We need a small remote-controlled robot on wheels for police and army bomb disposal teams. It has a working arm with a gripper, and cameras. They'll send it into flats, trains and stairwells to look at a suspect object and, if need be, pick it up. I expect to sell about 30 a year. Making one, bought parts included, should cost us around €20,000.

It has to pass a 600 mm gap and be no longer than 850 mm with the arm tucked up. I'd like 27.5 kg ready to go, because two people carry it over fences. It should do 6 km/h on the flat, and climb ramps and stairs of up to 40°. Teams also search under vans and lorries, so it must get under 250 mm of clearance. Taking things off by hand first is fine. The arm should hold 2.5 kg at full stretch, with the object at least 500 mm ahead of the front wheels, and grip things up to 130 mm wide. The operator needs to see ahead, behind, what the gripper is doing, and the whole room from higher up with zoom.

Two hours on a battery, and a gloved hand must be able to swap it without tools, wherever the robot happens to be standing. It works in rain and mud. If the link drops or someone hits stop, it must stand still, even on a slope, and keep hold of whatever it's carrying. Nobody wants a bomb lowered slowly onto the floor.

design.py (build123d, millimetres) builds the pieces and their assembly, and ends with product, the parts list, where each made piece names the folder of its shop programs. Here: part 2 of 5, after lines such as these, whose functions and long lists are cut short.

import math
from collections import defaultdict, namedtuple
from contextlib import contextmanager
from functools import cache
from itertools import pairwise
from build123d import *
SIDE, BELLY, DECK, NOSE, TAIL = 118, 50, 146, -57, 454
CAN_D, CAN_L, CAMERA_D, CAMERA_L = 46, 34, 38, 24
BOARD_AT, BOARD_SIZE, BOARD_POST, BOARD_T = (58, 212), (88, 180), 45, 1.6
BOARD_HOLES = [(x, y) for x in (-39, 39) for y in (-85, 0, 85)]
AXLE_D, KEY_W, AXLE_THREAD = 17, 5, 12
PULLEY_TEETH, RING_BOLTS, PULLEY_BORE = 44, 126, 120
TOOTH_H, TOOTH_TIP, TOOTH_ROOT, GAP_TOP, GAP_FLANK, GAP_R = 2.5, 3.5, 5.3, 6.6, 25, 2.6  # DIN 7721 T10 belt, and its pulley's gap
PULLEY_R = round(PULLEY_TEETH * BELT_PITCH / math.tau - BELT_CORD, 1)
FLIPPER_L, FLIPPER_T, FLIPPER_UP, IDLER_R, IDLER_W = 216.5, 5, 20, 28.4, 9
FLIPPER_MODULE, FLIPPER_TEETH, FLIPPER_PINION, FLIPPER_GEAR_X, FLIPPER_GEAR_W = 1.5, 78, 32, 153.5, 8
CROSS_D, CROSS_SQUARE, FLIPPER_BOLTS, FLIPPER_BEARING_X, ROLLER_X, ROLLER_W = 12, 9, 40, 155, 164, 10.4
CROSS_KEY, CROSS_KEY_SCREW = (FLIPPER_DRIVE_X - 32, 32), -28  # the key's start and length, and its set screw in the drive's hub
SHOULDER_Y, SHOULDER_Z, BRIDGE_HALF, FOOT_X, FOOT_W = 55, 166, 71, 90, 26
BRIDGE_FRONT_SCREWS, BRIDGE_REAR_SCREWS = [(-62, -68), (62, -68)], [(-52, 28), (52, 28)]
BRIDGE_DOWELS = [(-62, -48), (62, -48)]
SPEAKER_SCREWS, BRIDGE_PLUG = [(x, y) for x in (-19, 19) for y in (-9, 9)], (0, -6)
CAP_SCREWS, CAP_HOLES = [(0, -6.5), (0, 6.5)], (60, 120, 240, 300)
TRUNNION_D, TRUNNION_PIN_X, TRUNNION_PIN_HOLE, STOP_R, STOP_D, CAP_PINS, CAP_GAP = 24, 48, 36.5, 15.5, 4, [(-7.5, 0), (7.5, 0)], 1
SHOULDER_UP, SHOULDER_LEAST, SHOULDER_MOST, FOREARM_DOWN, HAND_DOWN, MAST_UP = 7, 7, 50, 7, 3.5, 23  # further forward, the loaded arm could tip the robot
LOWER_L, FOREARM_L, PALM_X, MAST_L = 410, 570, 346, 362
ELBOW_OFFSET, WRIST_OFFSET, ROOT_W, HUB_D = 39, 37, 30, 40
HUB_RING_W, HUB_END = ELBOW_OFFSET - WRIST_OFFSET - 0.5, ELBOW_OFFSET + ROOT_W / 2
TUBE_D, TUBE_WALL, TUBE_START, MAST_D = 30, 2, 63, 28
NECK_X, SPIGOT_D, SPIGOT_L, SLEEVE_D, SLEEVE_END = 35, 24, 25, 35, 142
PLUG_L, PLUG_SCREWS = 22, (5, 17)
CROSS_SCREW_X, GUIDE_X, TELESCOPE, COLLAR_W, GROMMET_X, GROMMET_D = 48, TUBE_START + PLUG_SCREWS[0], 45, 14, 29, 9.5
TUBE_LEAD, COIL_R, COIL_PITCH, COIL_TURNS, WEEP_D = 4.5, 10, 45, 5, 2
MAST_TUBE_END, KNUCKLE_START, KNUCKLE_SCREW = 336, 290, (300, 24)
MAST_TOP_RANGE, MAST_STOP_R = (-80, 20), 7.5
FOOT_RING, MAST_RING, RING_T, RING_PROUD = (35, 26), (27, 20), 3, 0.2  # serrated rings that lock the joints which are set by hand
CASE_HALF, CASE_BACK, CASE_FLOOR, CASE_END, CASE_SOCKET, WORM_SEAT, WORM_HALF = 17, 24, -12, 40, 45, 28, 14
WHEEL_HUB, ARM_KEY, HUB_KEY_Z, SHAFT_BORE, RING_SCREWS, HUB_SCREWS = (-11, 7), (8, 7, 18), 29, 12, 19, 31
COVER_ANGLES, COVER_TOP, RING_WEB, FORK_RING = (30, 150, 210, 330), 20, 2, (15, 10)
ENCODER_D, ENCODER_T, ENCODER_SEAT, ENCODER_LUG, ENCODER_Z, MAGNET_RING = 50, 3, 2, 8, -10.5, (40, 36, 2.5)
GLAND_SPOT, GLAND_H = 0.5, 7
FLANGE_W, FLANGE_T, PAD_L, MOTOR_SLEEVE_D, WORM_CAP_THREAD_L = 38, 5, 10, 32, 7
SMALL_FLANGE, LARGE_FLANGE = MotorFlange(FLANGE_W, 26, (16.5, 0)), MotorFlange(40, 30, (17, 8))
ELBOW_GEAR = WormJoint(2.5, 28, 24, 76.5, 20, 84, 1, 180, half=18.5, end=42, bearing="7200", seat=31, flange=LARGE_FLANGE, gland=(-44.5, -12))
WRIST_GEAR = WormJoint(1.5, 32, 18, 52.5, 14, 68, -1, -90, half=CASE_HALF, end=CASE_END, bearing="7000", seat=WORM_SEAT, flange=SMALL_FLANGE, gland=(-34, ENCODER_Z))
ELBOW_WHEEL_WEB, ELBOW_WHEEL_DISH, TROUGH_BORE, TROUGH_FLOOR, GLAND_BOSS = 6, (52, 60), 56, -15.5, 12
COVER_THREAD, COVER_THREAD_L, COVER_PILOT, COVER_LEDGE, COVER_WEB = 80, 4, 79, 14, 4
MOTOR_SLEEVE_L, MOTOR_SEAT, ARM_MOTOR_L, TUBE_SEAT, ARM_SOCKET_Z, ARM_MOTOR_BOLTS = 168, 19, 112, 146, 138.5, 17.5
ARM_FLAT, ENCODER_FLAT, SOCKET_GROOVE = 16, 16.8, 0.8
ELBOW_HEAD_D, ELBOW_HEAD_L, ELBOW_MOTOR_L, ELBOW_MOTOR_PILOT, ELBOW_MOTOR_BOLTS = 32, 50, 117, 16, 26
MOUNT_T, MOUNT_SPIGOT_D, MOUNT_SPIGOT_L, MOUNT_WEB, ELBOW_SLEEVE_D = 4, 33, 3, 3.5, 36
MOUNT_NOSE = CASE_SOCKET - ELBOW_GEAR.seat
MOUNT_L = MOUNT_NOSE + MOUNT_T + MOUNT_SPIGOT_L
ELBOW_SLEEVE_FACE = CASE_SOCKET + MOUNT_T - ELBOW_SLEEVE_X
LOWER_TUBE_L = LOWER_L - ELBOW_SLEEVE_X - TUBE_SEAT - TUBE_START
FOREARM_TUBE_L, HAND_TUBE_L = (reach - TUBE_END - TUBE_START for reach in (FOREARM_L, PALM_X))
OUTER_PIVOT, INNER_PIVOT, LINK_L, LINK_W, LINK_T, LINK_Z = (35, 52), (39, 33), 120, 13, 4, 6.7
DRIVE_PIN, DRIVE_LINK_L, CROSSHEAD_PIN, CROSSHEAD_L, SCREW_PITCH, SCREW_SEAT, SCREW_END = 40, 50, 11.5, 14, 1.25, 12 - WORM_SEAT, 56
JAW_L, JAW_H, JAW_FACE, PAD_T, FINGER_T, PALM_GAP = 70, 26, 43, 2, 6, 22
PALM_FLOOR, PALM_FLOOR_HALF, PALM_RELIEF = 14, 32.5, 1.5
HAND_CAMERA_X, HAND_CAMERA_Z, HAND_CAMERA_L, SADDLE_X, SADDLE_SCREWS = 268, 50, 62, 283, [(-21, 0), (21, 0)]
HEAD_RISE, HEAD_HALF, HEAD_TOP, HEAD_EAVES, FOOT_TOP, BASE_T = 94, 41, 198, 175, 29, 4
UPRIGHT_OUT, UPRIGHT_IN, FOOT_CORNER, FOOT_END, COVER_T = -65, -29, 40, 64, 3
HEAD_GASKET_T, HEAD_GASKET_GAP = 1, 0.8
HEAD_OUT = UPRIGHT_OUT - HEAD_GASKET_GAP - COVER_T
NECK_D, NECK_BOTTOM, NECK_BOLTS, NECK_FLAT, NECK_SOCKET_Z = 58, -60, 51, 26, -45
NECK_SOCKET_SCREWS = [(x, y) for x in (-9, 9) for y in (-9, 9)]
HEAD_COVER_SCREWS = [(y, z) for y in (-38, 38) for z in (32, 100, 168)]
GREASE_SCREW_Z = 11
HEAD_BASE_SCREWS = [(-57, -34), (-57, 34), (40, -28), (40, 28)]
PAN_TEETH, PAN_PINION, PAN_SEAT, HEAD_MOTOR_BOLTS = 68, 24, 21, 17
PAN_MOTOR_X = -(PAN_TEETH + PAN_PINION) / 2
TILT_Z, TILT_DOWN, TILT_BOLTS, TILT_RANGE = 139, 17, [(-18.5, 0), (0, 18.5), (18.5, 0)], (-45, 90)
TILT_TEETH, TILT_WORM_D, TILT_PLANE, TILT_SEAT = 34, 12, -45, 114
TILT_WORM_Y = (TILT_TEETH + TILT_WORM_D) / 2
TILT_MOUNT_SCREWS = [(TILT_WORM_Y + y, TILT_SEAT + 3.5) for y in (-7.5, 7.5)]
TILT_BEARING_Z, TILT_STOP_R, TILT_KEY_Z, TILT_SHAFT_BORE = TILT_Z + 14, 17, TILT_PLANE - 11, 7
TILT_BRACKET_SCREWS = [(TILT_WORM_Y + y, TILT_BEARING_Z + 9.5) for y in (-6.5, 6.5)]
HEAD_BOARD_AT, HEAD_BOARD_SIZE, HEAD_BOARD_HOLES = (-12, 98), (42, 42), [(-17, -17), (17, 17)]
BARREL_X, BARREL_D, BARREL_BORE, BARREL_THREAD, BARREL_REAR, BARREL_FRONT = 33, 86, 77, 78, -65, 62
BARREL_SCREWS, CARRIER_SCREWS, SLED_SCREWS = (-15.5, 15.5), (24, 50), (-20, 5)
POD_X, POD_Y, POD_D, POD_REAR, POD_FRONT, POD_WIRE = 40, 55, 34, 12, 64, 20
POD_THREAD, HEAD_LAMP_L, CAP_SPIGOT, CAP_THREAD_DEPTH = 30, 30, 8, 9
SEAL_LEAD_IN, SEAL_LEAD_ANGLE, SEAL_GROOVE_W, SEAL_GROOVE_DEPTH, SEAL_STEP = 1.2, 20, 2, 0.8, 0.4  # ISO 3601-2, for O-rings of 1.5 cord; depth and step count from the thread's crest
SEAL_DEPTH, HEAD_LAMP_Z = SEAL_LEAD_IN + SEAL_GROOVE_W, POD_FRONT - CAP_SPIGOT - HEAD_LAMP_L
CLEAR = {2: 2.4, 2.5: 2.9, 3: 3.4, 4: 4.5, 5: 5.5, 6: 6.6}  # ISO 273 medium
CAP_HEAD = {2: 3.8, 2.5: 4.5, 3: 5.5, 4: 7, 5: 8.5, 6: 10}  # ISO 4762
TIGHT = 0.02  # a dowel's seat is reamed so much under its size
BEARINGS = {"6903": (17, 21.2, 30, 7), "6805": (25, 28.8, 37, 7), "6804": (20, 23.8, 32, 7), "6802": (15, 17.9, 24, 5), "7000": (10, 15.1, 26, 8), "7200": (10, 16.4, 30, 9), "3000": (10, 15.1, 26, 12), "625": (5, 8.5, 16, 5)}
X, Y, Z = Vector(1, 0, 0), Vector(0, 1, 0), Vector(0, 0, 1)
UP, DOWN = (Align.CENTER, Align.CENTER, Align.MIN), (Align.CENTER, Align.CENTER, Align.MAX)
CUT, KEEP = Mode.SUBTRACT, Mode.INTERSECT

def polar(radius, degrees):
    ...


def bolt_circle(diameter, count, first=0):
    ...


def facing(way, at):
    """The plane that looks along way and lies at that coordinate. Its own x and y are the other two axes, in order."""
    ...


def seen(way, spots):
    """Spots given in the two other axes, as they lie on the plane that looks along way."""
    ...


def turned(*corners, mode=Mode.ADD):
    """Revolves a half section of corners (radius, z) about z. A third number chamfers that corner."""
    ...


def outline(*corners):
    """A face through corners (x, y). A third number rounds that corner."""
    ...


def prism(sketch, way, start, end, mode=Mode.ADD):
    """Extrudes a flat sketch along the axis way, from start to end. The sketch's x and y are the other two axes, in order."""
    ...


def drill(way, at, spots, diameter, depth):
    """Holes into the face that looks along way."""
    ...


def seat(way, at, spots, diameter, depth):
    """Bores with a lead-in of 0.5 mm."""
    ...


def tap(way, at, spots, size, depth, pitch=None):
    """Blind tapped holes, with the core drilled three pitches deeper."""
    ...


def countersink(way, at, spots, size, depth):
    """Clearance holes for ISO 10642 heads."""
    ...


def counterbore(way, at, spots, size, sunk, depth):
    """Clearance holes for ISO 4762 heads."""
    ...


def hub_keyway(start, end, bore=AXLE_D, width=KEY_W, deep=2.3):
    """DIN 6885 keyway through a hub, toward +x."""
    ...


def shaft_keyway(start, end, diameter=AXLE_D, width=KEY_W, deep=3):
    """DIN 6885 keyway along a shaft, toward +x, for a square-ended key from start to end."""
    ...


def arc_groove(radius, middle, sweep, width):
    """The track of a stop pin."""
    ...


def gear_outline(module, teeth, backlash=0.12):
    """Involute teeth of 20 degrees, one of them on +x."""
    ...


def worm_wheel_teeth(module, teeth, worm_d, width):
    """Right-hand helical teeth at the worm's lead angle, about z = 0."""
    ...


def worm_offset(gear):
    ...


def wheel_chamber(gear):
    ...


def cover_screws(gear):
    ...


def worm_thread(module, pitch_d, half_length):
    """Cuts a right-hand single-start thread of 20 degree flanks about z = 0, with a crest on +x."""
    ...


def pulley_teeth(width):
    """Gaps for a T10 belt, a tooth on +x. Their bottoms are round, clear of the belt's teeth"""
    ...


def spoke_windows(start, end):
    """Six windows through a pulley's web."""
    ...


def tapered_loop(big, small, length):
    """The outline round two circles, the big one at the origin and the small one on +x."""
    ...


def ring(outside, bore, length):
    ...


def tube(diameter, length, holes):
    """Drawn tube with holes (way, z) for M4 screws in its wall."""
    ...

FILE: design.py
@cache
def make_flipper_pulley():
    with BuildPart() as pulley:
        turned((AXLE_D / 2 + 0.025, 0), (PULLEY_R, 0), (PULLEY_R, 10), (PULLEY_BORE / 2, 10), (PULLEY_BORE / 2, 8), (AXLE_D / 2 + 0.025, 8))
        pulley_teeth(10)
        spoke_windows(0, 10)
        hub_keyway(0, 10)
    return pulley.part


@cache
def make_flipper_roller():
    """Runs free on the flipper gear's hub, and carries the inner half of the belt."""
    with BuildPart() as roller:
        turned((25.15, 0, 0.5), (PULLEY_R - TOOTH_H, 0, 0.5), (PULLEY_R - TOOTH_H, ROLLER_W, 0.5), (25.15, ROLLER_W, 0.5))
        drill(Z, ROLLER_W, bolt_circle(92, 8), 30, ROLLER_W)
    return roller.part


@cache
def make_tip_idler():
    with BuildPart() as idler:
        turned((6.5, 0), (IDLER_R, 0, 0.5), (IDLER_R, IDLER_W, 0.5), (7.98, IDLER_W, 0.5), (7.98, 1), (6.5, 1))
        drill(Z, IDLER_W, bolt_circle(39, 8), 9, IDLER_W)
    return idler.part


@cache
def make_tip_bush():
    with BuildPart() as bush:
        turned((2.55, 0), (6, 0), (6, 1.5), (4.2, 1.5), (4.2, 2), (2.55, 2))
    return bush.part


@cache
def make_flipper_pinion():
    with BuildPart() as pinion:
        extrude(gear_outline(FLIPPER_MODULE, FLIPPER_PINION), FLIPPER_GEAR_W, dir=Z)
        with BuildSketch():
            RectangleRounded(CROSS_SQUARE + 0.04, CROSS_SQUARE + 0.04, 0.6)
        extrude(amount=FLIPPER_GEAR_W, mode=CUT)
        drill(Z, FLIPPER_GEAR_W, bolt_circle(28, 4), 9, FLIPPER_GEAR_W)
    return pinion.part


@cache
def make_cross_shaft():
    half = FLIPPER_GEAR_X + FLIPPER_GEAR_W - 1
    with BuildPart() as shaft:
        turned((0, -half), (CROSS_D / 2 - 0.015, -half, 0.8), (CROSS_D / 2 - 0.015, half, 0.8), (0, half))
        with BuildSketch() as flats:
            Circle(CROSS_D)
            Rectangle(CROSS_SQUARE, CROSS_SQUARE, mode=CUT)
        for s in (1, -1):
            prism(flats.sketch, Z, *sorted((s * FLIPPER_GEAR_X, s * half)), CUT)
        start, length = CROSS_KEY
        shaft_keyway(start - length - 3, start + length, CROSS_D, 4, 2.5)  # the key is laid in beside the drive's hub, and pushed home
    return shaft.part


# ---------------------------------------------------------------- bridge and tubes


@cache
def make_bridge():
    """The shoulder's axis is x."""
    deck = DECK - SHOULDER_Z
    with BuildPart() as bridge:
        prism(outline((-20, deck), (36, deck), (36, deck + 7), (20, deck + 7, 4), (20, 19, 16), (-20, 19)), X, -BRIDGE_HALF, BRIDGE_HALF)
        prism(outline((-20, deck), (-20, 19), (-36, 19, 8), (-58, deck + 7, 6), (-76, deck + 7), (-76, deck)), X, 3 - BRIDGE_HALF, BRIDGE_HALF - 3)
        prism(outline((-56, deck), (56, deck), (56, 12, 7), (-56, 12, 7)), Y, -76, -20, CUT)
        with BuildSketch() as speaker:
            with Locations((0, -5)):
                SlotOverall(30, 16)
        prism(speaker.sketch, Y, -20, -12, CUT)
        tap(-Y, -20, [(x, z - 5) for x, z in SPEAKER_SCREWS], 2.5, 5.2)
        prism(outline((-28, -13, 6), (28, -13, 6), (28, 13, 6), (-28, 13, 6)), Z, deck, 11, CUT)
        for s in (1, -1):
            seat(X * s, s * BRIDGE_HALF, [(0, 0)], 24, 38)
            drill(Y, 20, [(s * TRUNNION_PIN_X, 0)], 6, TRUNNION_PIN_HOLE)
        drill(Z, 19, [BRIDGE_PLUG], 4, 8)
        drill(Z, deck + 7, BRIDGE_FRONT_SCREWS + BRIDGE_REAR_SCREWS, CLEAR[5], 7)
        seat(-Z, deck, BRIDGE_DOWELS, 4.1, 5)
    return bridge.part


@cache
def make_trunnion():
    """z = 0 lies on the end of the bridge. Its serrated ring is pressed on the step behind the collar, and takes the link's moment straight from the foot's."""
    foot, r, step = FOOT_X - FOOT_W / 2 - BRIDGE_HALF, TRUNNION_D / 2 - 0.02, FOOT_RING[1] / 2 + 0.02
    collar, end = foot - RING_PROUD - RING_T, foot + FOOT_W - CAP_GAP
    with BuildPart() as trunnion:
        turned((0, -34), (12.015, -34, 1), (12.015, 0), (19, 0, 0.5), (19, collar, 0.5), (step, collar), (step, foot - 2 * RING_PROUD, 0.3), (r, foot - 2 * RING_PROUD), (r, end, 1), (0, end))
        tap(Z, end, CAP_SCREWS, 6, 14)
        drill(Z, end, CAP_PINS, 5 - TIGHT, 11.5)
        drill(X, 13, [(0, TRUNNION_PIN_X - BRIDGE_HALF)], 6 - TIGHT, 26)
    return trunnion.part


SHOULDER_PIN = polar(STOP_R, 90 - SHOULDER_LEAST - SHOULDER_MOST)  # ends the arm's swing forward


@cache
def make_foot_cap():
    """Presses the foot into mesh with the trunnion's serrated ring. Its dowels only clock the stop pin, which stands toward -y.

    The arm's cap has a second stop pin. On the mast's, that hole stays empty.
    """
    with BuildPart() as cap:
        turned((0, 0), (19, 0, 0.5), (19, 12, 2), (0, 12))
        counterbore(Z, 12, CAP_SCREWS, 6, 7, 12)
        drill(-Z, 0, CAP_PINS, 5.05, 7)
        drill(-Z, 0, [(0, -STOP_R), SHOULDER_PIN], STOP_D - TIGHT, 7.5)
        for angle in CAP_HOLES:
            with Locations(Plane((*polar(19, angle), 6), z_dir=polar(1, angle))):
                Cylinder(2.5, 5, align=DOWN, mode=CUT)
    return cap.part


def tube_spigot():
    """The round end, along +x, on which a tube is bonded and cross-screwed."""
    with Locations(facing(X, NECK_X)):
        Cylinder(SPIGOT_D / 2 - 0.05, SPIGOT_L, align=UP)
    drill(X, NECK_X + SPIGOT_L, [(0, 0)], 10, SPIGOT_L)
    drill(Y, SPIGOT_D / 2, [(CROSS_SCREW_X, 0)], 4, SPIGOT_D)


@cache
def make_foot():
    """The arm's and the mast's foot. Its serrated ring sits in the -z face, and the groove for the stop pin is in the other."""
    with BuildPart() as foot:
        with BuildSketch():
            Circle(19.5)
            Rectangle(NECK_X, 32, align=(Align.MIN, Align.CENTER))
            fillet(vertices().filter_by(lambda v: 0 < v.X < 15), 12)
        extrude(amount=FOOT_W / 2, both=True)
        drill(-Z, -FOOT_W / 2, [(0, 0)], FOOT_RING[0], RING_T - RING_PROUD)
        seat(-Z, RING_T - RING_PROUD - FOOT_W / 2, [(0, 0)], TRUNNION_D, FOOT_W)
        prism(arc_groove(STOP_R, 180, 180 - 2 * SHOULDER_LEAST - 0.7, STOP_D + 0.2), Z, FOOT_W / 2 - 4.5, FOOT_W / 2, CUT)
        tube_spigot()
    return foot.part


@cache
def make_link_root():
    """A slit ring that a lever clamps on a joint's hub. A key carries the torque."""
    with BuildPart() as root:
        with BuildSketch():
            Circle(28)
            Rectangle(NECK_X, 34, align=(Align.MIN, Align.CENTER))
            Rectangle(43, 24, align=(Align.MAX, Align.CENTER))
            fillet(vertices().filter_by(lambda v: 15 < abs(v.X) < 27 and abs(v.Y) > 5), 6)
            Circle(HUB_D / 2, mode=CUT)
            Rectangle(44, 1.6, align=(Align.MAX, Align.CENTER), mode=CUT)
        extrude(amount=ROOT_W / 2, both=True)
        drill(Y, 12, [(-35, 0)], CLEAR[6], 12)
        drill(-Y, -12, [(-35, 0)], 6, 12)
        tube_spigot()
        drill(X, NECK_X, [(0, 0)], 10, NECK_X - GROMMET_X + 4)  # the cable's way into the tube
        drill(-Y, -18, [(GROMMET_X, 0)], GROMMET_D, 16)
        hub_keyway(-ROOT_W / 2, ROOT_W / 2, HUB_D, ARM_KEY[0], 3.3)
    return root.part


def slit_sleeve():
    """z is the distance from the joint. The tube covers the slit wherever it stands."""
    r, seat = SLEEVE_D / 2, NECK_X + SPIGOT_L + 3
    turned((SPIGOT_D / 2, NECK_X, 0.5), (r, NECK_X, 1.5), (r, SLEEVE_END, 0.5), (TUBE_D / 2 + 0.05, SLEEVE_END, 0.5), (TUBE_D / 2 + 0.05, seat), (SPIGOT_D / 2, seat))
    with BuildSketch() as slit:
        with Locations((0, SLEEVE_END)):
            SlotOverall(2 * (SLEEVE_END - GUIDE_X - TELESCOPE), 2.5, rotation=90)
    prism(slit.sketch, X, 0, r, CUT)
    drill(X, r, [(0, CROSS_SCREW_X)], CLEAR[4], r)


@cache
def make_root_sleeve():
    """The forearm's. The slot guides the tube and its ends stop the telescope. It faces down, so that it sheds rain and drains the sleeve."""
    with BuildPart() as sleeve:
        slit_sleeve()
        with BuildSketch() as slot:
            with Locations((0, GUIDE_X + TELESCOPE / 2)):
                SlotCenterToCenter(TELESCOPE - 0.2, 7.2, rotation=90)
        prism(slot.sketch, X, -SLEEVE_D / 2, 0, CUT)
    return sleeve.part


@cache
def make_fixed_sleeve():
    """The lower arm's and the hand's. A screw fixes the tube in it."""
    with BuildPart() as sleeve:
        slit_sleeve()
        drill(X, SLEEVE_D / 2, [(0, GUIDE_X)], CLEAR[4], SLEEVE_D / 2)
    return sleeve.part


@cache
def make_clamp_collar():
    with BuildPart() as collar:
        with BuildSketch():
            Circle(21.5)
            Rectangle(31, 20, align=(Align.MIN, Align.CENTER))
            fillet(vertices().filter_by(lambda v: 15 < v.X < 21), 3.5)
            fillet(vertices().group_by(Axis.X)[-1], 2)
            Circle(SLEEVE_D / 2, mode=CUT)
            Rectangle(32, 1.6, align=(Align.MIN, Align.CENTER), mode=CUT)
        extrude(amount=COLLAR_W)
        drill(Y, 10, [(25.5, COLLAR_W / 2)], CLEAR[5], 10)
        drill(Y, 21, [(25.5, COLLAR_W / 2)], 9, 11)
        drill(-Y, -21, [(25.5, COLLAR_W / 2)], 5, 21)
    return collar.part


@cache
def make_tube_plug():
    """Bonded into each end of an arm tube, where it gives the screws their thread."""
    with BuildPart() as plug:
        r = TUBE_D / 2 - TUBE_WALL - 0.1
        turned((6, 0, 1), (r, 0, 0.5), (r, PLUG_L, 0.5), (6, PLUG_L, 1))
        drill(X, TUBE_D / 2, [(0, z) for z in PLUG_SCREWS], 4, TUBE_D / 2)
    return plug.part


def tube_holes(length, guide, way):
    """One toward guide for the root's screw, and two toward way for the motor sleeve's screws."""
    return [(guide, PLUG_SCREWS[0])] + [(way, length - z) for z in PLUG_SCREWS]


LOWER_TUBE_HOLES, FOREARM_TUBE_HOLES, HAND_TUBE_HOLES = tube_holes(LOWER_TUBE_L, X, X), tube_holes(FOREARM_TUBE_L, -X, -Y), tube_holes(HAND_TUBE_L, X, -Y)
WEEP_Z = FOREARM_TUBE_L - PLUG_L - WEEP_D


@cache
def make_lower_tube():
    return tube(TUBE_D, LOWER_TUBE_L, LOWER_TUBE_HOLES)


@cache
def make_forearm_tube():
    with BuildPart() as forearm:
        add(tube(TUBE_D, FOREARM_TUBE_L, FOREARM_TUBE_HOLES))
        drill(-X, -TUBE_D / 2, [(0, WEEP_Z)], WEEP_D, TUBE_D / 2)  # drains the tube behind its sealed front plug
    return forearm.part


@cache
def make_hand_tube():
    return tube(TUBE_D, HAND_TUBE_L, HAND_TUBE_HOLES)


@cache
def make_mast_tube():
    return tube(MAST_D, MAST_TUBE_END - NECK_X, [(X, CROSS_SCREW_X - NECK_X)])


# ---------------------------------------------------------------- elbow and wrist


def flange_screws(flange):
    half = flange.width / 2 - 4
    return [(u, v) for u in (-half, half) for v in (-half, half)]


def square_flange(flange, face, thickness):
    """Squares a turned flange, and drills it for its screws."""
    with BuildSketch() as flats:
        Circle(flange.width)
        Rectangle(flange.width, flange.width, mode=CUT)
    prism(flats.sketch, Z, face, face + thickness, CUT)
    drill(-Z, face, flange_screws(flange), CLEAR[4], thickness)


SLEEVE_COLLAR = MOTOR_SLEEVE_L - 48
SLEEVE_TAIL = [(19, SLEEVE_COLLAR + 7), (18, SLEEVE_COLLAR + 7), (18, MOTOR_SLEEVE_L - 9), (19, MOTOR_SLEEVE_L - 9), (19, MOTOR_SLEEVE_L, 1),
               (TUBE_D / 2 + 0.05, MOTOR_SLEEVE_L, 0.5), (TUBE_D / 2 + 0.05, TUBE_SEAT), (13.25, TUBE_SEAT)]


def sleeve_ports():
    """The seats of a motor sleeve's sockets, and the holes for its tube's screws."""
    for way, flat, length in ((X, ARM_FLAT, 17), (-Y, -ENCODER_FLAT, 13)):  # the sockets seal on these flats
        with Locations(facing(way, flat)), Locations(*seen(way, [(0, ARM_SOCKET_Z)])):
            Box(SLEEVE_D, length, 4, align=UP, mode=CUT)
    drill(X, 19, [(0, ARM_SOCKET_Z)], 12, 19)
    drill(-Y, -19, [(0, ARM_SOCKET_Z)], 8, 19)
    drill(X, 19, [(0, TUBE_SEAT + z) for z in PLUG_SCREWS], CLEAR[4], 19)

@cache
def make_motor_sleeve():
    """Holds a gearmotor. Its flange is screwed and dowelled to the wrist's case or the palm, and its nose, at z = 0, backs the bearing there."""
    face, r = CASE_SOCKET - WORM_SEAT, MOTOR_SLEEVE_D / 2
    with BuildPart() as sleeve:
        turned((11.3, 0), (12.985, 0, 0.5), (12.985, face), (25.5, face), (25.5, face + FLANGE_T), (r, face + FLANGE_T), (r, SLEEVE_COLLAR), (19, SLEEVE_COLLAR, 1), *SLEEVE_TAIL,
               (13.25, MOTOR_SEAT), (6, MOTOR_SEAT), (6, MOTOR_SEAT - 5), (11.3, MOTOR_SEAT - 5))
        square_flange(SMALL_FLANGE, face, FLANGE_T)
        drill(-Z, face, [SMALL_FLANGE.dowel], 3.05, 4)
        drill(-Z, MOTOR_SEAT - 5, bolt_circle(ARM_MOTOR_BOLTS, 3), CLEAR[2.5], 5)
        sleeve_ports()
    return sleeve.part


@cache
def make_elbow_motor_mount():
    """Carries the elbow's gearhead. Its nose, at z = 0, backs the worm's bearing, and its spigot centres the sleeve."""
    nose, spigot, bore, back = LARGE_FLANGE.bore / 2 - 0.015, MOUNT_SPIGOT_D / 2 - 0.025, ELBOW_MOTOR_PILOT / 2, MOUNT_NOSE + MOUNT_T
    with BuildPart() as mount:
        turned((12.8, 0), (nose, 0, 0.5), (nose, MOUNT_NOSE), (27, MOUNT_NOSE), (27, back), (spigot, back), (spigot, MOUNT_L, 0.4), (bore, MOUNT_L, 0.4), (bore, 1.5, 0.5), (12.8, 1.5))
        square_flange(LARGE_FLANGE, MOUNT_NOSE, MOUNT_T)
        drill(-Z, MOUNT_NOSE, [LARGE_FLANGE.dowel], 3.2, MOUNT_T)
        with BuildSketch() as flutes:  # for the heads of the gearhead's screws
            with PolarLocations(ELBOW_MOTOR_BOLTS / 2 + 1, 4, 45):
                SlotCenterToCenter(2, 6.6)
        prism(flutes.sketch, Z, 0, MOUNT_L - MOUNT_WEB, CUT)
        drill(Z, MOUNT_L, bolt_circle(ELBOW_MOTOR_BOLTS, 4, 45), CLEAR[3], MOUNT_WEB)
    return mount.part


@cache
def make_elbow_sleeve():
    """Slides over the elbow's motor from behind. Its screws and dowel pass through the motor's mount into the case."""
    face, r, room, pilot = ELBOW_SLEEVE_FACE, ELBOW_SLEEVE_D / 2, ELBOW_HEAD_D / 2 + 0.25, MOUNT_SPIGOT_D / 2
    with BuildPart() as sleeve:
        turned((pilot, face, 0.5), (27, face), (27, face + FLANGE_T), (r, face + FLANGE_T), (r, SLEEVE_COLLAR), (19, SLEEVE_COLLAR + 1), *SLEEVE_TAIL,
               (13.25, SLEEVE_COLLAR, 1), (room, SLEEVE_COLLAR), (room, face + MOUNT_SPIGOT_L + 0.5), (pilot, face + MOUNT_SPIGOT_L + 0.5))
        square_flange(LARGE_FLANGE, face, FLANGE_T)
        drill(-Z, face, [LARGE_FLANGE.dowel], 3.2, 4)
        sleeve_ports()
    return sleeve.part


def sleeve_socket(y, depth, turn, flange=SMALL_FLANGE):
    """The pad for a motor's flange, and the bore for its nose and the bearings."""
    dowel = Vector(flange.dowel).rotate(Axis.Z, turn)
    with Locations((-CASE_SOCKET, y)):
        Box(PAD_L, flange.width, flange.width, align=(Align.MIN, Align.CENTER, Align.CENTER))
    seat(-X, -CASE_SOCKET, [(y, 0)], flange.bore, depth)
    tap(-X, -CASE_SOCKET, [(y + u, v) for u, v in flange_screws(flange)], 4, 8.4)
    drill(-X, -CASE_SOCKET, [(y + dowel.X, -dowel.Y)], 3 - TIGHT, 4.5)


def gear_case(gear, web):
    """The wheel's axis is z and the output is toward +z. The worm lies along x."""
    r, side, half, offset = gear.drum_d / 2, gear.side, gear.half, worm_offset(gear)
    worm, near, out = side * offset, side * (offset - gear.flange.width / 2), side * (offset + half)
    with BuildPart() as case:
        with BuildSketch(Plane.XY.offset(-half)):
            Circle(r)
            Polygon((-CASE_SOCKET, near), (0, near), (0, side * web), (gear.end, side * web), (gear.end, out), (-CASE_SOCKET, out), align=None)
            fillet(vertices().filter_by(lambda v: abs(v.Y - near) < 0.01 and 20 < abs(v.X) < r - 0.5), 4)
        extrude(amount=2 * half)
        prism(outline((-out, -half), (out, -half, half - 0.5), (out, half, half - 0.5), (-out, half)), X, -CASE_SOCKET, gear.end + 1, KEEP)
        turned((0, -CASE_BACK), (29, -CASE_BACK, 0.8), (29, -half), (0, -half))
        seat(Z, half, [(0, 0)], wheel_chamber(gear), half - CASE_FLOOR - ENCODER_SEAT)
        drill(Z, CASE_FLOOR + ENCODER_SEAT, [(0, 0)], ENCODER_D + 0.05, ENCODER_SEAT)  # centres the encoder on the bearing
        with BuildSketch() as notch:  # clocks the encoder, and lets its lead out
            SlotCenterPoint((-20, 0), ((ENCODER_LUG - wheel_chamber(gear)) / 2 + 0.3, 0), ENCODER_LUG + 0.2)
        prism(notch.sketch, Z, CASE_FLOOR, CASE_FLOOR + ENCODER_SEAT, CUT)
        seat(Z, CASE_FLOOR, [(0, 0)], 37, 7)
        seat(-Z, -CASE_BACK, [(0, 0)], 37, 4)
        drill(-Z, -CASE_BACK, [(0, 0)], 33, 5)
        sleeve_socket(worm, CASE_SOCKET + gear.end, gear.socket_turn, gear.flange)
        tap(X, gear.end, [(worm, 0)], gear.flange.bore + 2, WORM_CAP_THREAD_L + 1, 1)
    return case.part


def gland_seat(gear, depth):
    """For the gland of the encoder's lead."""
    x, z = gear.gland
    drill(-X, x, [(0, z)], 10, GLAND_SPOT)
    tap(-X, x + GLAND_SPOT, [(0, z)], 6, depth)


@cache
def make_elbow_case():
    """The wheel fills the drum, so the cover is screwed into its mouth. The encoder's lead is bonded in a trough under the wheel's rim."""
    r, wall, half, (x, z) = ELBOW_GEAR.drum_d / 2, wheel_chamber(ELBOW_GEAR) / 2, ELBOW_GEAR.half, ELBOW_GEAR.gland
    with BuildPart() as case:
        add(gear_case(ELBOW_GEAR, 0))
        turned((COVER_PILOT / 2, half), (r - 0.2, half), (r - 0.2, COVER_TOP), (COVER_PILOT / 2, COVER_TOP))
        prism(outline(polar(r, 158), (x, GLAND_BOSS / 2), (x, -GLAND_BOSS / 2), polar(r, -158)), Z, -half, z + GLAND_BOSS / 2)
        turned((TROUGH_BORE / 2, TROUGH_FLOOR), (wall, TROUGH_FLOOR), (wall, half), (TROUGH_BORE / 2, half), mode=CUT)
        drill(Z, COVER_TOP, [(0, 0)], COVER_PILOT, COVER_TOP - COVER_LEDGE)
        seat(Z, COVER_TOP, [(0, 0)], COVER_THREAD, COVER_THREAD_L)
        gland_seat(ELBOW_GEAR, 6)
    return case.part


@cache
def make_wrist_case():
    with BuildPart() as case:
        add(gear_case(WRIST_GEAR, worm_offset(WRIST_GEAR) - FLANGE_W / 2))
        tap(Z, CASE_HALF, cover_screws(WRIST_GEAR), 3, 6.5)
        gland_seat(WRIST_GEAR, 5)
    return case.part


COVER_HUB = [(18.5, COVER_TOP, 0.3), (18.5, 16), (16.5, 16), (16.5, 15), (18.5, 15), (18.5, 8, 0.3), (22, 8)]  # the seats of lip seal and bearing


@cache
def make_elbow_cover():
    """Centred by its pilot, screwed down on the case's ledge with a pin spanner, and locked and sealed with compound."""
    crest, pilot, start = COVER_THREAD / 2, COVER_PILOT / 2 - 0.02, COVER_TOP - COVER_THREAD_L
    with BuildPart() as cover:
        turned(*COVER_HUB, (22, COVER_LEDGE), (pilot, COVER_LEDGE, 0.3), (pilot, start), (crest, start + 0.5), (crest, COVER_TOP, 0.3))
        turned((23, COVER_LEDGE), (crest - 3, COVER_LEDGE), (crest - 3, COVER_TOP - COVER_WEB), (23, COVER_TOP - COVER_WEB), mode=CUT)
        drill(Z, COVER_TOP, bolt_circle(COVER_THREAD - 12, 2, COVER_ANGLES[0]), 4.2, 2.5)
    return cover.part


@cache
def make_wrist_cover():
    spigot, r = wheel_chamber(WRIST_GEAR) / 2 - 0.02, WRIST_GEAR.drum_d / 2
    with BuildPart() as cover:
        turned(*COVER_HUB, (22, 13), (spigot, 13, 0.5), (spigot, CASE_HALF), (r, CASE_HALF), (r, COVER_TOP, 0.3))
        countersink(Z, COVER_TOP, cover_screws(WRIST_GEAR), 3, 3)
    return cover.part


def worm_cap(gear):
    """Screwed in with a pin spanner until the worm's bearings have no play, and locked with compound."""
    end, r = gear.end - gear.seat, gear.flange.bore / 2
    start = end - WORM_CAP_THREAD_L
    with BuildPart() as cap:
        turned((r - 1.7, 0), (r - 0.05, 0, 0.3), (r - 0.05, start), (r + 1, start, 0.7), (r + 1, end, 0.7), (0, end), (0, 6), (r - 1.7, 6))
        drill(Z, end, bolt_circle(16, 2), 3.2, 3)
    return cap.part


@cache
def make_worm_cap():
    return worm_cap(WRIST_GEAR)


@cache
def make_elbow_worm_cap():
    return worm_cap(ELBOW_GEAR)


def worm_shoulder(gear):
    return gear.seat - BEARINGS[gear.bearing][3]


def worm_shaft(gear):
    tip, seat, end = gear.worm_d / 2 + gear.module, worm_shoulder(gear), gear.seat + FORK_RING[1] + 2
    with BuildPart() as worm:
        turned((0, -end), (5, -end, 0.5), (5, -seat), (7, -seat), (7, -WORM_HALF), (tip, -WORM_HALF), (tip, WORM_HALF), (7, WORM_HALF), (7, seat), (5, seat), (5, gear.seat, 0.5), (0, gear.seat))
        worm_thread(gear.module, gear.worm_d, WORM_HALF)
        with BuildSketch() as fork:
            with Locations((0, -end)):
                SlotCenterToCenter(17, 4.1, rotation=90)
        prism(fork.sketch, X, -6, 6, CUT)
    return worm.part


@cache
def make_fork_ring():
    """Pressed over a worm's fork, up to the bearing. It closes the fork round the flats of the motor's shaft."""
    outside, length = FORK_RING
    with BuildPart() as hoop:
        turned((4.985, 0, 0.3), (outside / 2, 0, 0.3), (outside / 2, length, 0.3), (4.985, length, 0.3))
    return hoop.part


@cache
def make_elbow_worm():
    return worm_shaft(ELBOW_GEAR)


@cache
def make_wrist_worm():
    return worm_shaft(WRIST_GEAR)


@cache
def make_joint_shaft():
    """Hollow, for the cable. The wheel and the next link are both keyed to it, and a collar keeps the link off the cover."""
    start, collar, (width, _, length) = CASE_FLOOR - 6.8, WRIST_OFFSET - ROOT_W / 2, ARM_KEY
    with BuildPart() as shaft:
        turned((SHAFT_BORE / 2, start, 0.5), (12.5, start, 0.5), (12.5, 15), (14.4, 15), (14.4, 16), (15, 16, 0.3), (15, collar - 1.5), (22, collar - 1.5, 0.3), (22, collar, 0.3),
               (HUB_D / 2, collar), (HUB_D / 2, HUB_END, 0.8), (12, HUB_END, 0.5), (12, 28), (SHAFT_BORE / 2, 28))
        shaft_keyway(*WHEEL_HUB, 25, width, 4)
        shaft_keyway(HUB_KEY_Z, HUB_KEY_Z + length, HUB_D, width, 4)
        tap(-Z, start, bolt_circle(RING_SCREWS, 5, 36), 2.5, 6.6)
        tap(Z, HUB_END, bolt_circle(HUB_SCREWS, 4, 45), 3, 7)
    return shaft.part


@cache
def make_shaft_ring():
    """Clamps the wheel and the bearings on the shaft. The rear lip seal runs on it, and its dish lets the cable bend flat against the case."""
    with BuildPart() as end:
        turned((SHAFT_BORE / 2, 0, 0.5), (14.4, 0), (14.4, 0.5), (15, 1), (15, 5, 0.3), (12.3, 5, 0.8), (12.3, RING_WEB), (SHAFT_BORE / 2, RING_WEB, 0.5))
        drill(Z, RING_WEB, bolt_circle(RING_SCREWS, 5, 36), CLEAR[2.5], RING_WEB)
    return end.part


@cache
def make_hub_ring():
    return ring(58, HUB_D + 0.4, HUB_RING_W)


@cache
def make_hub_washer():
    """Keeps a link on its hub while the lever is slack."""
    with BuildPart() as washer:
        add(ring(46, 24, 2))
        drill(Z, 2, bolt_circle(HUB_SCREWS, 4, 45), CLEAR[3], 2)
    return washer.part


# ---------------------------------------------------------------- gripper


@cache
def make_palm():
    """Two plates on a block. x points forward."""
    half = [(PAD_L - CASE_SOCKET, FLANGE_W / 2), (6, FLANGE_W / 2, 14), (27, 60, 6), (43, 60, 6), (47, 40), (52, 22, 10)]
    with BuildPart() as palm:
        prism(outline(*half, *[(x, -y, *r) for x, y, *r in half[::-1]]), Z, -15, 15)
        with Locations((PALM_FLOOR, 0)):
            Box(60, 130, PALM_GAP, align=(Align.MIN, Align.CENTER, Align.CENTER), mode=CUT)
        with BuildSketch() as reliefs:  # the slot's floor ends in a land of 1 mm on each slanted side
            with Locations(*[(s * (PALM_FLOOR_HALF + PALM_GAP / 2), 0) for s in (1, -1)]):
                RectangleRounded(PALM_GAP, PALM_GAP, 4.5)
        prism(reliefs.sketch, X, PALM_FLOOR - PALM_RELIEF, PALM_FLOOR, CUT)
        sleeve_socket(0, CASE_SOCKET + SCREW_SEAT + 0.1, 0)  # the bearing keeps 0.1 of float, so that the flange seats
        drill(-X, -CASE_SOCKET, [(0, 0)], 18, CASE_SOCKET + PALM_FLOOR)
        drill(Z, 15, [(x, s * y) for x, y in (OUTER_PIVOT, INNER_PIVOT) for s in (1, -1)], CLEAR[4], 30)
    return palm.part


@cache
def make_lead_screw():
    """Gripping pulls its collar against the bearing. The clip in front of the bearing only opens the jaws."""
    with BuildPart() as screw:
        turned((0, -40), (5, -40, 0.5), (5, -31), (7, -31, 0.5), (7, -WORM_SEAT), (5, -WORM_SEAT), (5, SCREW_SEAT), (4, SCREW_SEAT), (4, SCREW_SEAT + 1.05), (5, SCREW_SEAT + 1.05),
               (5, SCREW_SEAT + 4, 0.5), (4, SCREW_SEAT + 4), (4, SCREW_END, 0.9), (0, SCREW_END))
        tap(Z, SCREW_END, [(0, 0)], 4, 8.5)
        with Locations((0, 0, -40)):
            Box(12, 4.1, 9, align=UP, mode=CUT)
    return screw.part


@cache
def make_crosshead():
    with BuildPart() as crosshead:
        Box(CROSSHEAD_L, 34, PALM_GAP - 0.2)
        with Locations((0, -12), (0, 12)):
            Box(CROSSHEAD_L, 12, FINGER_T + 0.4, mode=CUT)
        drill(X, CROSSHEAD_L / 2, [(0, 0)], 8, CROSSHEAD_L)
        drill(Z, PALM_GAP / 2, [(0, -CROSSHEAD_PIN), (0, CROSSHEAD_PIN)], 4 - TIGHT, PALM_GAP)
    return crosshead.part


@cache
def make_drive_link():
    with BuildPart() as link:
        extrude(tapered_loop(5, 6, DRIVE_LINK_L), FINGER_T, dir=Z)
        drill(Z, FINGER_T, [(0, 0)], 4.05, FINGER_T)
        drill(Z, FINGER_T, [(DRIVE_LINK_L, 0)], 6.08, FINGER_T)
    return link.part


def finger_link(pins, slots):
    """Turns on the palm's pin at the origin. The other pins are pressed in."""
    with BuildPart() as link:
        with BuildSketch():
            with Locations((LINK_L / 2, 0)):
                SlotCenterToCenter(LINK_L, LINK_W)
            for x in slots:
                with Locations((x, 0)):
                    SlotOverall(44, 5, mode=CUT)
        extrude(amount=LINK_T)
        drill(Z, LINK_T, [(0, 0)], 6.08, LINK_T)
        drill(Z, LINK_T, [(x, 0) for x in pins], 6, LINK_T)
    return link.part


@cache
def make_inner_link():
    return finger_link((DRIVE_PIN, LINK_L), ())


@cache
def make_outer_link():
    return finger_link((LINK_L,), (35, 85))


@cache
def make_link_pin():
    with BuildPart() as pin:
        turned((2, 0), (3.012, 0, 0.3), (3.012, PALM_GAP, 0.3), (2, PALM_GAP))
    return pin.part


@cache
def make_link_spacer():
    return ring(12, 6.1, LINK_Z - FINGER_T / 2 - 0.2)


@cache
def make_finger():
    """The outer link's pin is at the origin, and the jaw faces -y."""
    inner = INNER_PIVOT[0] - OUTER_PIVOT[0], INNER_PIVOT[1] - OUTER_PIVOT[1]
    face, back = PAD_T - JAW_FACE, PAD_T + 6 - JAW_FACE
    with BuildPart() as finger:
        prism(outline((-7, 7, 6), (9, 7, 6), (JAW_L - 14, back, 12), (JAW_L, back), (JAW_L, face), (4, face), (4, back, 8), (-4, inner[1] - 6, 5)), Z, -FINGER_T / 2, FINGER_T / 2)
        prism(outline((4, -JAW_H / 2, 2), (JAW_L + 4, -JAW_H / 2, 2), (JAW_L + 4, JAW_H / 2, 2), (4, JAW_H / 2, 2)), Y, face, back)
        drill(Z, FINGER_T / 2, [(0, 0), inner], 6.08, FINGER_T)
    return finger.part


@cache
def make_jaw_pad():
    with BuildPart() as pad:
        with BuildSketch():
            RectangleRounded(JAW_L, JAW_H, 2)
        extrude(amount=PAD_T)
    return pad.part


@cache
def make_hand_camera_body():
    r, end = CAN_D / 2 + 1, HAND_CAMERA_L
    with BuildPart() as body:
        turned((4, 0), (r, 0, 3), (r, end - 22), (r - 1, end - 22), (r - 1, end - 20), (r, end - 20), (r, end, 2), (20.05, end), (20.05, end - 4), (CAMERA_D / 2 + 0.05, end - 4),
               (CAMERA_D / 2 + 0.05, end - 6 - CAMERA_L), (17, end - 6 - CAMERA_L), (17, 6), (4, 6))
        drill(X, r, [(0, SADDLE_X - HAND_CAMERA_X)], 4, r)
    return body.part


@cache
def make_camera_saddle():
    """Sits on the gripper's motor sleeve, whose axis is z, and carries the camera toward +y."""
    with BuildPart() as saddle:
        with BuildSketch():
            add(outline((-26, 0.5), (26, 0.5), (26, 9), (17, 13), (8, 20, 5), (8, 30), (-8, 30), (-8, 20, 5), (-17, 13), (-26, 9)))
            Circle(16, mode=CUT)
            with Locations((0, HAND_CAMERA_Z)):
                Circle(CAN_D / 2 + 1, mode=CUT)
        extrude(amount=7, both=True)
        counterbore(-Y, 0, [(0, 0)], 4, 21, 30)
        drill(-Y, 0, SADDLE_SCREWS, 4, 14)
    return saddle.part


@cache
def make_saddle_cap():
    with BuildPart() as cap:
        with BuildSketch():
            Circle(20)
            Rectangle(52, 14)
            Rectangle(60, 50, align=(Align.CENTER, Align.MIN), mode=CUT)
            Circle(16, mode=CUT)
        extrude(amount=7, both=True)
        counterbore(-Y, -20, SADDLE_SCREWS, 4, 13, 20)
    return cap.part


# ---------------------------------------------------------------- mast top and head


@cache
def make_mast_knuckle():
    """Clamps on the mast's tube, along -x. The neck turns on its flat ear, about z, and locks on the serrated ring there."""
    start, (screw_x, screw_z) = KNUCKLE_START - MAST_L, KNUCKLE_SCREW
    with BuildPart() as knuckle:
        with Locations(facing(X, start)):
            Cylinder(17, 15 - start, align=UP)
        with BuildSketch() as lug:
            Circle(17)
            Rectangle(18, 30, align=(Align.CENTER, Align.MIN))
            fillet(vertices().filter_by(lambda v: 10 < v.Y < 20), 4.5)
        prism(lug.sketch, X, start, start + 20)
        prism(outline((start, -17), (-20, -17), (-20, -15), (15, -15, 14.5), (15, 15, 14.5), (-20, 15), (-20, 17), (start, 17)), Z, -17, 30, KEEP)
        with Locations((-20, 0, -RING_PROUD)):
            Box(40, 40, 20, align=(Align.MIN, Align.CENTER, Align.MIN), mode=CUT)
        seat(-X, start, [(0, 0)], MAST_D, MAST_TUBE_END - KNUCKLE_START)
        drill(Y, 0.8, [(screw_x - MAST_L, 38)], 63, 1.6)
        drill(Y, 9, [(screw_x - MAST_L, screw_z)], CLEAR[5], 9)
        drill(-Y, -9, [(screw_x - MAST_L, screw_z)], 5, 9)
        drill(Z, 0, [(0, 0)], MAST_RING[0], RING_T)
        drill(Z, 0, [(0, 0)], 6, 17)
        drill(Z, 0, [(MAST_STOP_R, 0)], STOP_D - TIGHT, 17)
    return knuckle.part


@cache
def make_neck_foot():
    """Its flange closes the neck. Its ear hangs below, with the face of its serrated ring on x = 0."""
    low, high = MAST_TOP_RANGE
    with BuildPart() as foot:
        with Locations((0, 0, NECK_BOTTOM)):
            Cylinder(31, 5, align=DOWN)
        prism(outline((-15, NECK_BOTTOM - 5), (-15, -HEAD_RISE - 15, 14.5), (15, -HEAD_RISE - 15, 14.5), (15, NECK_BOTTOM - 5)), X, RING_PROUD, 14)
        drill(-X, 0, [(0, -HEAD_RISE)], MAST_RING[0], RING_T)
        drill(X, 14, [(0, -HEAD_RISE)], 6.4, 14)
        prism(Pos(0, -HEAD_RISE) * arc_groove(MAST_STOP_R, MAST_UP - (low + high) / 2, high - low - 1.5, STOP_D + 0.2), X, 0, RING_T + 4.5, CUT)
        drill(Z, NECK_BOTTOM, bolt_circle(NECK_BOLTS, 4, 45), CLEAR[3], 5)
    return foot.part


@cache
def make_neck():
    """A can with the fixed pan spindle on top. The slip ring sits in the spindle."""
    with BuildPart() as neck:
        turned((22, NECK_BOTTOM), (NECK_D / 2, NECK_BOTTOM), (NECK_D / 2, -21, 0.5), (12, -21), (12, -16), (11.8, -15.8), (11.8, -15.5), (10, -15.5), (10, 12, 0.5), (6.3, 12, 0.3), (6.3, -27), (22, -27))
        with Locations((0, -NECK_FLAT, NECK_BOTTOM)):
            Box(NECK_D, 5, 29, align=(Align.CENTER, Align.MAX, Align.MIN), mode=CUT)
        drill(-Y, -NECK_FLAT, [(0, NECK_SOCKET_Z)], 12, 8)
        drill(-Y, -NECK_FLAT, [(x, NECK_SOCKET_Z + z) for x, z in NECK_SOCKET_SCREWS], 2.5, 9)
        tap(-Z, NECK_BOTTOM, bolt_circle(NECK_BOLTS, 4, 45), 3, 7)
    return neck.part


@cache
def make_pan_spacer():
    with BuildPart() as spacer:
        turned((10.025, 0), (11.8, 0, 0.3), (11.8, 4.5, 0.3), (10.025, 4.5))
    return spacer.part


@cache
def make_pan_gear():
    with BuildPart() as gear:
        extrude(gear_outline(1, PAN_TEETH, 0.1), 7, dir=Z)
        turned((0, -2), (11.8, -2), (11.8, 0), (0, 0))
        drill(Z, 7, [(0, 0)], 19.94, 9)
        drill(Z, 7, bolt_circle(44, 6), 14, 7)
    return gear.part


@cache
def make_pan_pinion():
    with BuildPart() as pinion:
        extrude(gear_outline(1, PAN_PINION, 0.1), 8, dir=Z)
        turned((0, -6), (7, -6, 0.5), (7, 0), (0, 0))
        drill(Z, 8, [(0, 0)], 4.02, 14)
        drill(X, 7, [(0, -3)], 3, 7)
    return pinion.part


def head_plan(outer):
    with BuildSketch() as plan:
        with BuildLine():
            Polyline((FOOT_CORNER, HEAD_HALF), (outer, HEAD_HALF), (outer, -HEAD_HALF), (FOOT_CORNER, -HEAD_HALF))
            ThreePointArc((FOOT_CORNER, -HEAD_HALF), (FOOT_END, 0), (FOOT_CORNER, HEAD_HALF))
        make_face()
    return plan.sketch


def head_side(inset, bottom):
    half = HEAD_HALF - inset
    with BuildSketch() as side:
        with BuildLine():
            Polyline((half, HEAD_EAVES - inset / 3), (half, bottom), (-half, bottom), (-half, HEAD_EAVES - inset / 3))
            ThreePointArc((-half, HEAD_EAVES - inset / 3), (0, HEAD_TOP - inset), (half, HEAD_EAVES - inset / 3))
        make_face()
        if inset:
            fillet(side.vertices(), inset + 0.5)
    return side.sketch


@cache
def make_head_base():
    """It goes under the housing on flange sealant."""
    with BuildPart() as base:
        prism(head_plan(HEAD_OUT), Z, 0, BASE_T)
        with BuildSketch():
            Circle(NECK_D / 2)
            with Locations((HEAD_OUT, 0)):
                Rectangle(-24 - HEAD_OUT, 2 * HEAD_HALF, align=(Align.MIN, Align.CENTER))
            fillet(vertices().filter_by(lambda v: 10 < abs(v.Y) < 25), 4.5)
        extrude(amount=-14)
        Cylinder(NECK_D / 2, 20, align=DOWN)
        turned((0, -20), (16.5, -20), (16, -19.5), (16, -8.5), (14.2, -8.5), (14.2, -4), (16, -4), (16, BASE_T - 0.5), (16.5, BASE_T), (0, BASE_T), mode=CUT)
        prism(outline((-63, -27, 6), (-33, -27, 6), (-33, 27, 6), (-63, 27, 6)), Z, -11, BASE_T, CUT)
        counterbore(-Z, -14, HEAD_BASE_SCREWS[:2], 3, 14, 18)
        drill(Z, BASE_T, HEAD_BASE_SCREWS[2:], CLEAR[3], BASE_T)
    return base.part


@cache
def make_head_housing():
    inside = UPRIGHT_IN - 4
    with BuildPart() as housing:
        prism(head_plan(UPRIGHT_OUT), Z, BASE_T, FOOT_TOP)
        prism(head_side(0, BASE_T), X, UPRIGHT_OUT, UPRIGHT_IN)
        prism(head_side(6, PAN_SEAT), X, UPRIGHT_OUT, inside, CUT)
        for low, high in pairwise(sorted({z for _, z in HEAD_COVER_SCREWS})):  # the walls are thinner between the cover's screws
            prism(outline((-38, low + 3, 6.5), (38, low + 3, 6.5), (38, high - 3, 6.5), (-38, high - 3, 6.5)), X, UPRIGHT_OUT, inside, CUT)
        for half, ceiling in (([(-61, 28, 5), (-51, 28), (-51, 38, 5)], PAN_SEAT - 4), ([(-26, 38, 5)], FOOT_TOP - 3)):  # room for the pan gears
            half += [(34, 38, 5), (34, 22), (58, 16, 5)]
            prism(outline(*half, *[(x, -y, *r) for x, y, *r in half[::-1]]), Z, BASE_T, ceiling, CUT)
        drill(-Z, PAN_SEAT - 4, [(PAN_MOTOR_X, 0), (-52, 19)], 9, 4)
        drill(-Z, PAN_SEAT - 4, [(PAN_MOTOR_X, s * HEAD_MOTOR_BOLTS / 2) for s in (1, -1)], CLEAR[2], 4)
        tap(-Z, BASE_T, HEAD_BASE_SCREWS, 3, 7.5)
        tap(-X, UPRIGHT_OUT, HEAD_COVER_SCREWS, 2.5, 6.5)
        drill(-Y, -HEAD_HALF, [(PAN_MOTOR_X, GREASE_SCREW_Z)], 3, 3)
        drill(X, UPRIGHT_IN, [(0, TILT_Z)], 30, 4)
        drill(X, UPRIGHT_IN, [(y, TILT_Z + z) for y, z in TILT_BOLTS], CLEAR[3], 4)
        countersink(X, UPRIGHT_IN, TILT_MOUNT_SCREWS + TILT_BRACKET_SCREWS, 3, 4)
        drill(X, UPRIGHT_IN, [(HEAD_BOARD_AT[0] + y, HEAD_BOARD_AT[1] + z) for y, z in HEAD_BOARD_HOLES], 3, 4)
    return housing.part


@cache
def make_head_cover():
    with BuildPart() as cover:
        extrude(head_side(0, BASE_T + 0.2), COVER_T, dir=Z)
        drill(Z, COVER_T, HEAD_COVER_SCREWS, CLEAR[2.5], COVER_T)
    return cover.part


@cache
def make_head_gasket():
    with BuildPart() as gasket:
        with BuildSketch():
            add(head_side(0, BASE_T + 0.2))
            add(head_side(6, PAN_SEAT), mode=CUT)
            with Locations(*HEAD_COVER_SCREWS):
                Circle(CLEAR[2.5] / 2, mode=CUT)
        extrude(amount=HEAD_GASKET_T)
    return gasket.part


TILT_STOP = polar(TILT_STOP_R, 90 + sum(TILT_RANGE) / 2)


@cache
def make_tilt_bearing_housing():
    with BuildPart() as housing:
        turned((12, -8, 0.3), (14.98, -8, 0.5), (14.98, 0), (22, 0), (22, 10, 0.5), (12, 10, 0.3), (12, 1.5), (10.7, 1.5), (10.7, -3), (12, -3))
        tap(-Z, 0, TILT_BOLTS, 3, 7)
        prism(arc_groove(TILT_STOP_R, 270, TILT_RANGE[1] - TILT_RANGE[0] - 0.7, 3.2), Z, 7, 10, CUT)
    return housing.part


@cache
def make_tilt_shaft():
    """z is the distance from the pan axis. The saddle takes the barrel, which lies along x."""
    bore, clip = TILT_SHAFT_BORE / 2, TILT_KEY_Z
    with BuildPart() as shaft:
        turned((bore, clip - 3), (7.5, clip - 3, 0.5), (7.5, clip - 1.4), (6, clip - 1.4), (6, clip), (7.5, clip), (7.5, -22.5), (8.9, -22.5), (9, -22), (9, -18), (22, -18, 0.5), (22, -4), (bore, -4))
        with Locations(Plane((0, 0, BARREL_X), z_dir=X)):
            Cylinder(BARREL_D / 2, 60, mode=CUT)
        counterbore(-Z, -18, [(x, 0) for x in BARREL_SCREWS], 4, 4.2, 12)
        shaft_keyway(clip - 4, clip + 12, 15, 4, 2.5)
        drill(-Z, -18, [TILT_STOP], 3 - TIGHT, 5)
    return shaft.part

@cache
def make_tilt_wheel():
    with BuildPart() as wheel:
        worm_wheel_teeth(1, TILT_TEETH, TILT_WORM_D, 8)
        turned((0, -11), (12.5, -11, 0.5), (12.5, -4), (8.9, 4), (8.9, 8), (0, 8))
        drill(Z, 8, [(0, 0)], 15.02, 19)
        hub_keyway(-11, 8, 15, 4, 1.8)
    return wheel.part


@cache
def make_tilt_worm():
    """Its upper end runs in a ball bearing, which takes the thrust. Both ends of the thread are chamfered to below its root, so that it runs out blunt."""
    seat, crest, hub = TILT_BEARING_Z - TILT_Z, TILT_WORM_D / 2 + 1, 4.6
    with BuildPart() as worm:
        turned((0, -17), (hub, -17, 0.3), (hub, -8), (crest, crest - hub - 8), (crest, 8 - crest + hub), (hub, 8), (4, 8), (4, seat), (2.5, seat), (2.5, seat + 4.9, 0.3), (0, seat + 4.9))
        worm_thread(1, TILT_WORM_D, 8)
        drill(-Z, -17, [(0, 0)], 4.02, 16)
        drill(X, hub, [(0, -13)], 3, hub)
        tap(Z, seat + 4.9, [(0, 0)], 3, 6.5)
    return worm.part


@cache
def make_tilt_worm_bracket():
    wall = UPRIGHT_IN - 4 - TILT_PLANE
    with BuildPart() as bracket:
        prism(outline((-11, -10.5), (wall, -10.5), (wall, 10.5), (-11, 10.5)), Z, 0, 13)
        seat(-Z, 0, [(0, 0)], 16, 5)
        drill(-Z, 0, [(0, 0)], 12.5, 6)
        drill(-Z, 0, [(0, 0)], 8.5, 13)
        tap(X, wall, [(y - TILT_WORM_Y, z - TILT_BEARING_Z) for y, z in TILT_BRACKET_SCREWS], 3, 5.5)
    return bracket.part


@cache
def make_tilt_motor_mount():
    with BuildPart() as mount:
        Box(24, 23, 7, align=UP)
        drill(Z, 7, [(0, 0)], 9, 7)
        counterbore(Z, 7, [(s * HEAD_MOTOR_BOLTS / 2, 0) for s in (1, -1)], 2, 3, 7)
        tap(X, 12, [(y - TILT_WORM_Y, z - TILT_SEAT) for y, z in TILT_MOUNT_SCREWS], 3, 5.5)
    return mount.part


def pod_wire_holes(start, end):
    """The lamps' wires pass from the barrel straight into each pod."""
    for s in (1, -1):
        with Locations(Plane((0, 0, POD_WIRE), z_dir=(s * POD_X, POD_Y, 0)).offset(start)):
            Cylinder(2.25, end - start, align=UP, mode=CUT)


def seal_bore(way, at, spots, thread):
    """The bore for a cap's O-ring, ahead of its thread. The lead-in is wider than the ring, and tumbling rounds its edges."""
    r = thread / 2 + SEAL_STEP
    with Locations(facing(way, at)), Locations(*seen(way, spots)):
        CounterSinkHole(r, r + SEAL_LEAD_IN * math.tan(math.radians(SEAL_LEAD_ANGLE)), SEAL_DEPTH, 2 * SEAL_LEAD_ANGLE)


def sealed_spigot(thread):
    """Corners of a cap's thread, O-ring groove and land, from its tip to its flange. The land keeps the ring behind the bore's lead-in."""
    crest = thread / 2
    root, land = crest - SEAL_GROOVE_DEPTH, crest + SEAL_STEP - 0.05
    return (crest, -CAP_SPIGOT, 0.7), (crest, -SEAL_DEPTH), (root, -SEAL_DEPTH), (root, -SEAL_LEAD_IN), (land, -SEAL_LEAD_IN), (land, 0)


@cache
def make_barrel():
    """It looks along +z, with the lamps toward +y and the tilt shaft toward -x."""
    bore, thread, rear, front = BARREL_BORE / 2, BARREL_THREAD / 2, BARREL_REAR + CAP_THREAD_DEPTH, BARREL_FRONT - CAP_THREAD_DEPTH
    with BuildPart() as barrel:
        turned((thread, BARREL_REAR), (BARREL_D / 2, BARREL_REAR, 0.4), (BARREL_D / 2, BARREL_FRONT, 0.4), (thread, BARREL_FRONT), (thread, front), (bore, front), (bore, rear), (thread, rear))
        drill(-X, -BARREL_D / 2, [(0, z) for z in BARREL_SCREWS], 4, 8)
        drill(-X, -BARREL_D / 2, [(0, 0)], 9, 8)
        drill(Y, BARREL_D / 2, [(0, z) for z in CARRIER_SCREWS], CLEAR[4], 8)
        pod_wire_holes(30, 50)
        for way, end in ((Z, BARREL_FRONT), (-Z, BARREL_REAR)):  # for the caps' O-rings
            seal_bore(way, end, [(0, 0)], BARREL_THREAD)
    return barrel.part


def barrel_end(*inside):
    """A cap on the barrel's M78 x 1 thread."""
    with BuildPart() as cap:
        turned((34.5, -CAP_SPIGOT), *sealed_spigot(BARREL_THREAD), (BARREL_D / 2, 0, 0.4), (BARREL_D / 2, 10, 2), *inside)
    return cap.part


@cache
def make_barrel_bezel():
    return barrel_end((38.05, 10), (38.05, 5), (34.5, 5))


@cache
def make_barrel_cap():
    return barrel_end((0, 10), (0, 7), (34.5, 7))


@cache
def make_barrel_window():
    return ring(76, 0, 3)


@cache
def make_camera_sled():
    with BuildPart() as sled:
        with BuildSketch(Plane.XY.offset(-28)):
            Circle(BARREL_BORE / 2)
            with Locations((0, 22)):
                Rectangle(16, 20, align=(Align.CENTER, Align.MIN), mode=KEEP)
        extrude(amount=81.5)
        counterbore(Y, BARREL_BORE / 2, [(0, z) for z in SLED_SCREWS], 3, 10.5, 17)
        drill(Y, BARREL_BORE / 2, [(0, z) for z in CARRIER_SCREWS], 4, 17)
    return sled.part


@cache
def make_lamp_carrier():
    """Both lamp pods on one saddle."""
    pods = [(-POD_X, POD_Y), (POD_X, POD_Y)]
    with BuildPart() as carrier:
        with BuildSketch(Plane.XY.offset(POD_REAR)):
            Polygon((-POD_X, 48), (-30, 28), (30, 28), (POD_X, 48), align=None)
            with Locations(*pods):
                Circle(POD_D / 2)
            fillet(vertices().filter_by(lambda v: 20 < abs(v.X) < 38 and 35 < v.Y < 49), 4.2)
            Circle(BARREL_D / 2, mode=CUT)
        extrude(amount=POD_FRONT - POD_REAR)
        seal_bore(Z, POD_FRONT, pods, POD_THREAD)  # for the bezels' O-rings
        drill(Z, POD_FRONT, pods, POD_THREAD, CAP_THREAD_DEPTH)
        drill(Z, POD_FRONT, pods, POD_THREAD - 1, CAP_THREAD_DEPTH + 3)
        drill(Z, POD_FRONT, pods, 26, POD_FRONT - POD_REAR - 3)
        countersink(Y, 48, [(0, z) for z in CARRIER_SCREWS], 4, 6)
        pod_wire_holes(40, 60)
    return carrier.part


@cache
def make_lamp_bezel():
    with BuildPart() as bezel:
        turned((12, -CAP_SPIGOT), *sealed_spigot(POD_THREAD), (19, 0, 1), (19, 11, 1), (15.05, 11), (15.05, 7), (12, 7))
    return bezel.part


@cache
def make_lamp_window():
    return ring(30, 0, 3)


def bare_board(size, holes):
    with BuildPart() as board:
        with BuildSketch():
            Rectangle(*size)
            with Locations(*holes):
                Circle(1.6, mode=CUT)
        extrude(amount=BOARD_T)
    return board.part


@cache
def make_main_board():
    return bare_board(BOARD_SIZE, BOARD_HOLES)


@cache
def make_head_board():
    return bare_board(HEAD_BOARD_SIZE, seen(-X, HEAD_BOARD_HOLES))


# ---------------------------------------------------------------- bought parts, to their catalogue sizes

SCREW_KINDS = {"Cap screw": "ISO4762", "Button screw": "ISO7380", "Sunk screw": "ISO10642", "Set screw": "ISO4026"}


@cache
def make_screw(kind, size, length):
    r, tip = size / 2, [(0, -length), (size / 2, -length, 0.12 * size)]
    with BuildPart() as screw:
        if kind == "Cap screw":
            top = size
            turned(*tip, (r, 0), (CAP_HEAD[size] / 2, 0), (CAP_HEAD[size] / 2, top, 0.1 * size), (0, top))
        elif kind == "Button screw":
            top = 0.55 * size
            turned(*tip, (r, 0), (0.95 * size, 0), (0.95 * size, 0.08 * size), (0.86 * size, 0.22 * size), (0.39 * size, top), (0, top))
        elif kind == "Sunk screw":
            top = 0
            turned(*tip, (r, -0.62 * size), (1.12 * size, 0), (0, 0))
        else:
            top = 0
            turned(*tip, (r, 0), (0, 0))
        with BuildSketch(Plane.XY.offset(top)):
            RegularPolygon({"Cap screw": 0.4, "Set screw": 0.25}.get(kind, 0.31) * size, 6, major_radius=False)
        extrude(amount=-0.4 * size, mode=CUT)
    return screw.part
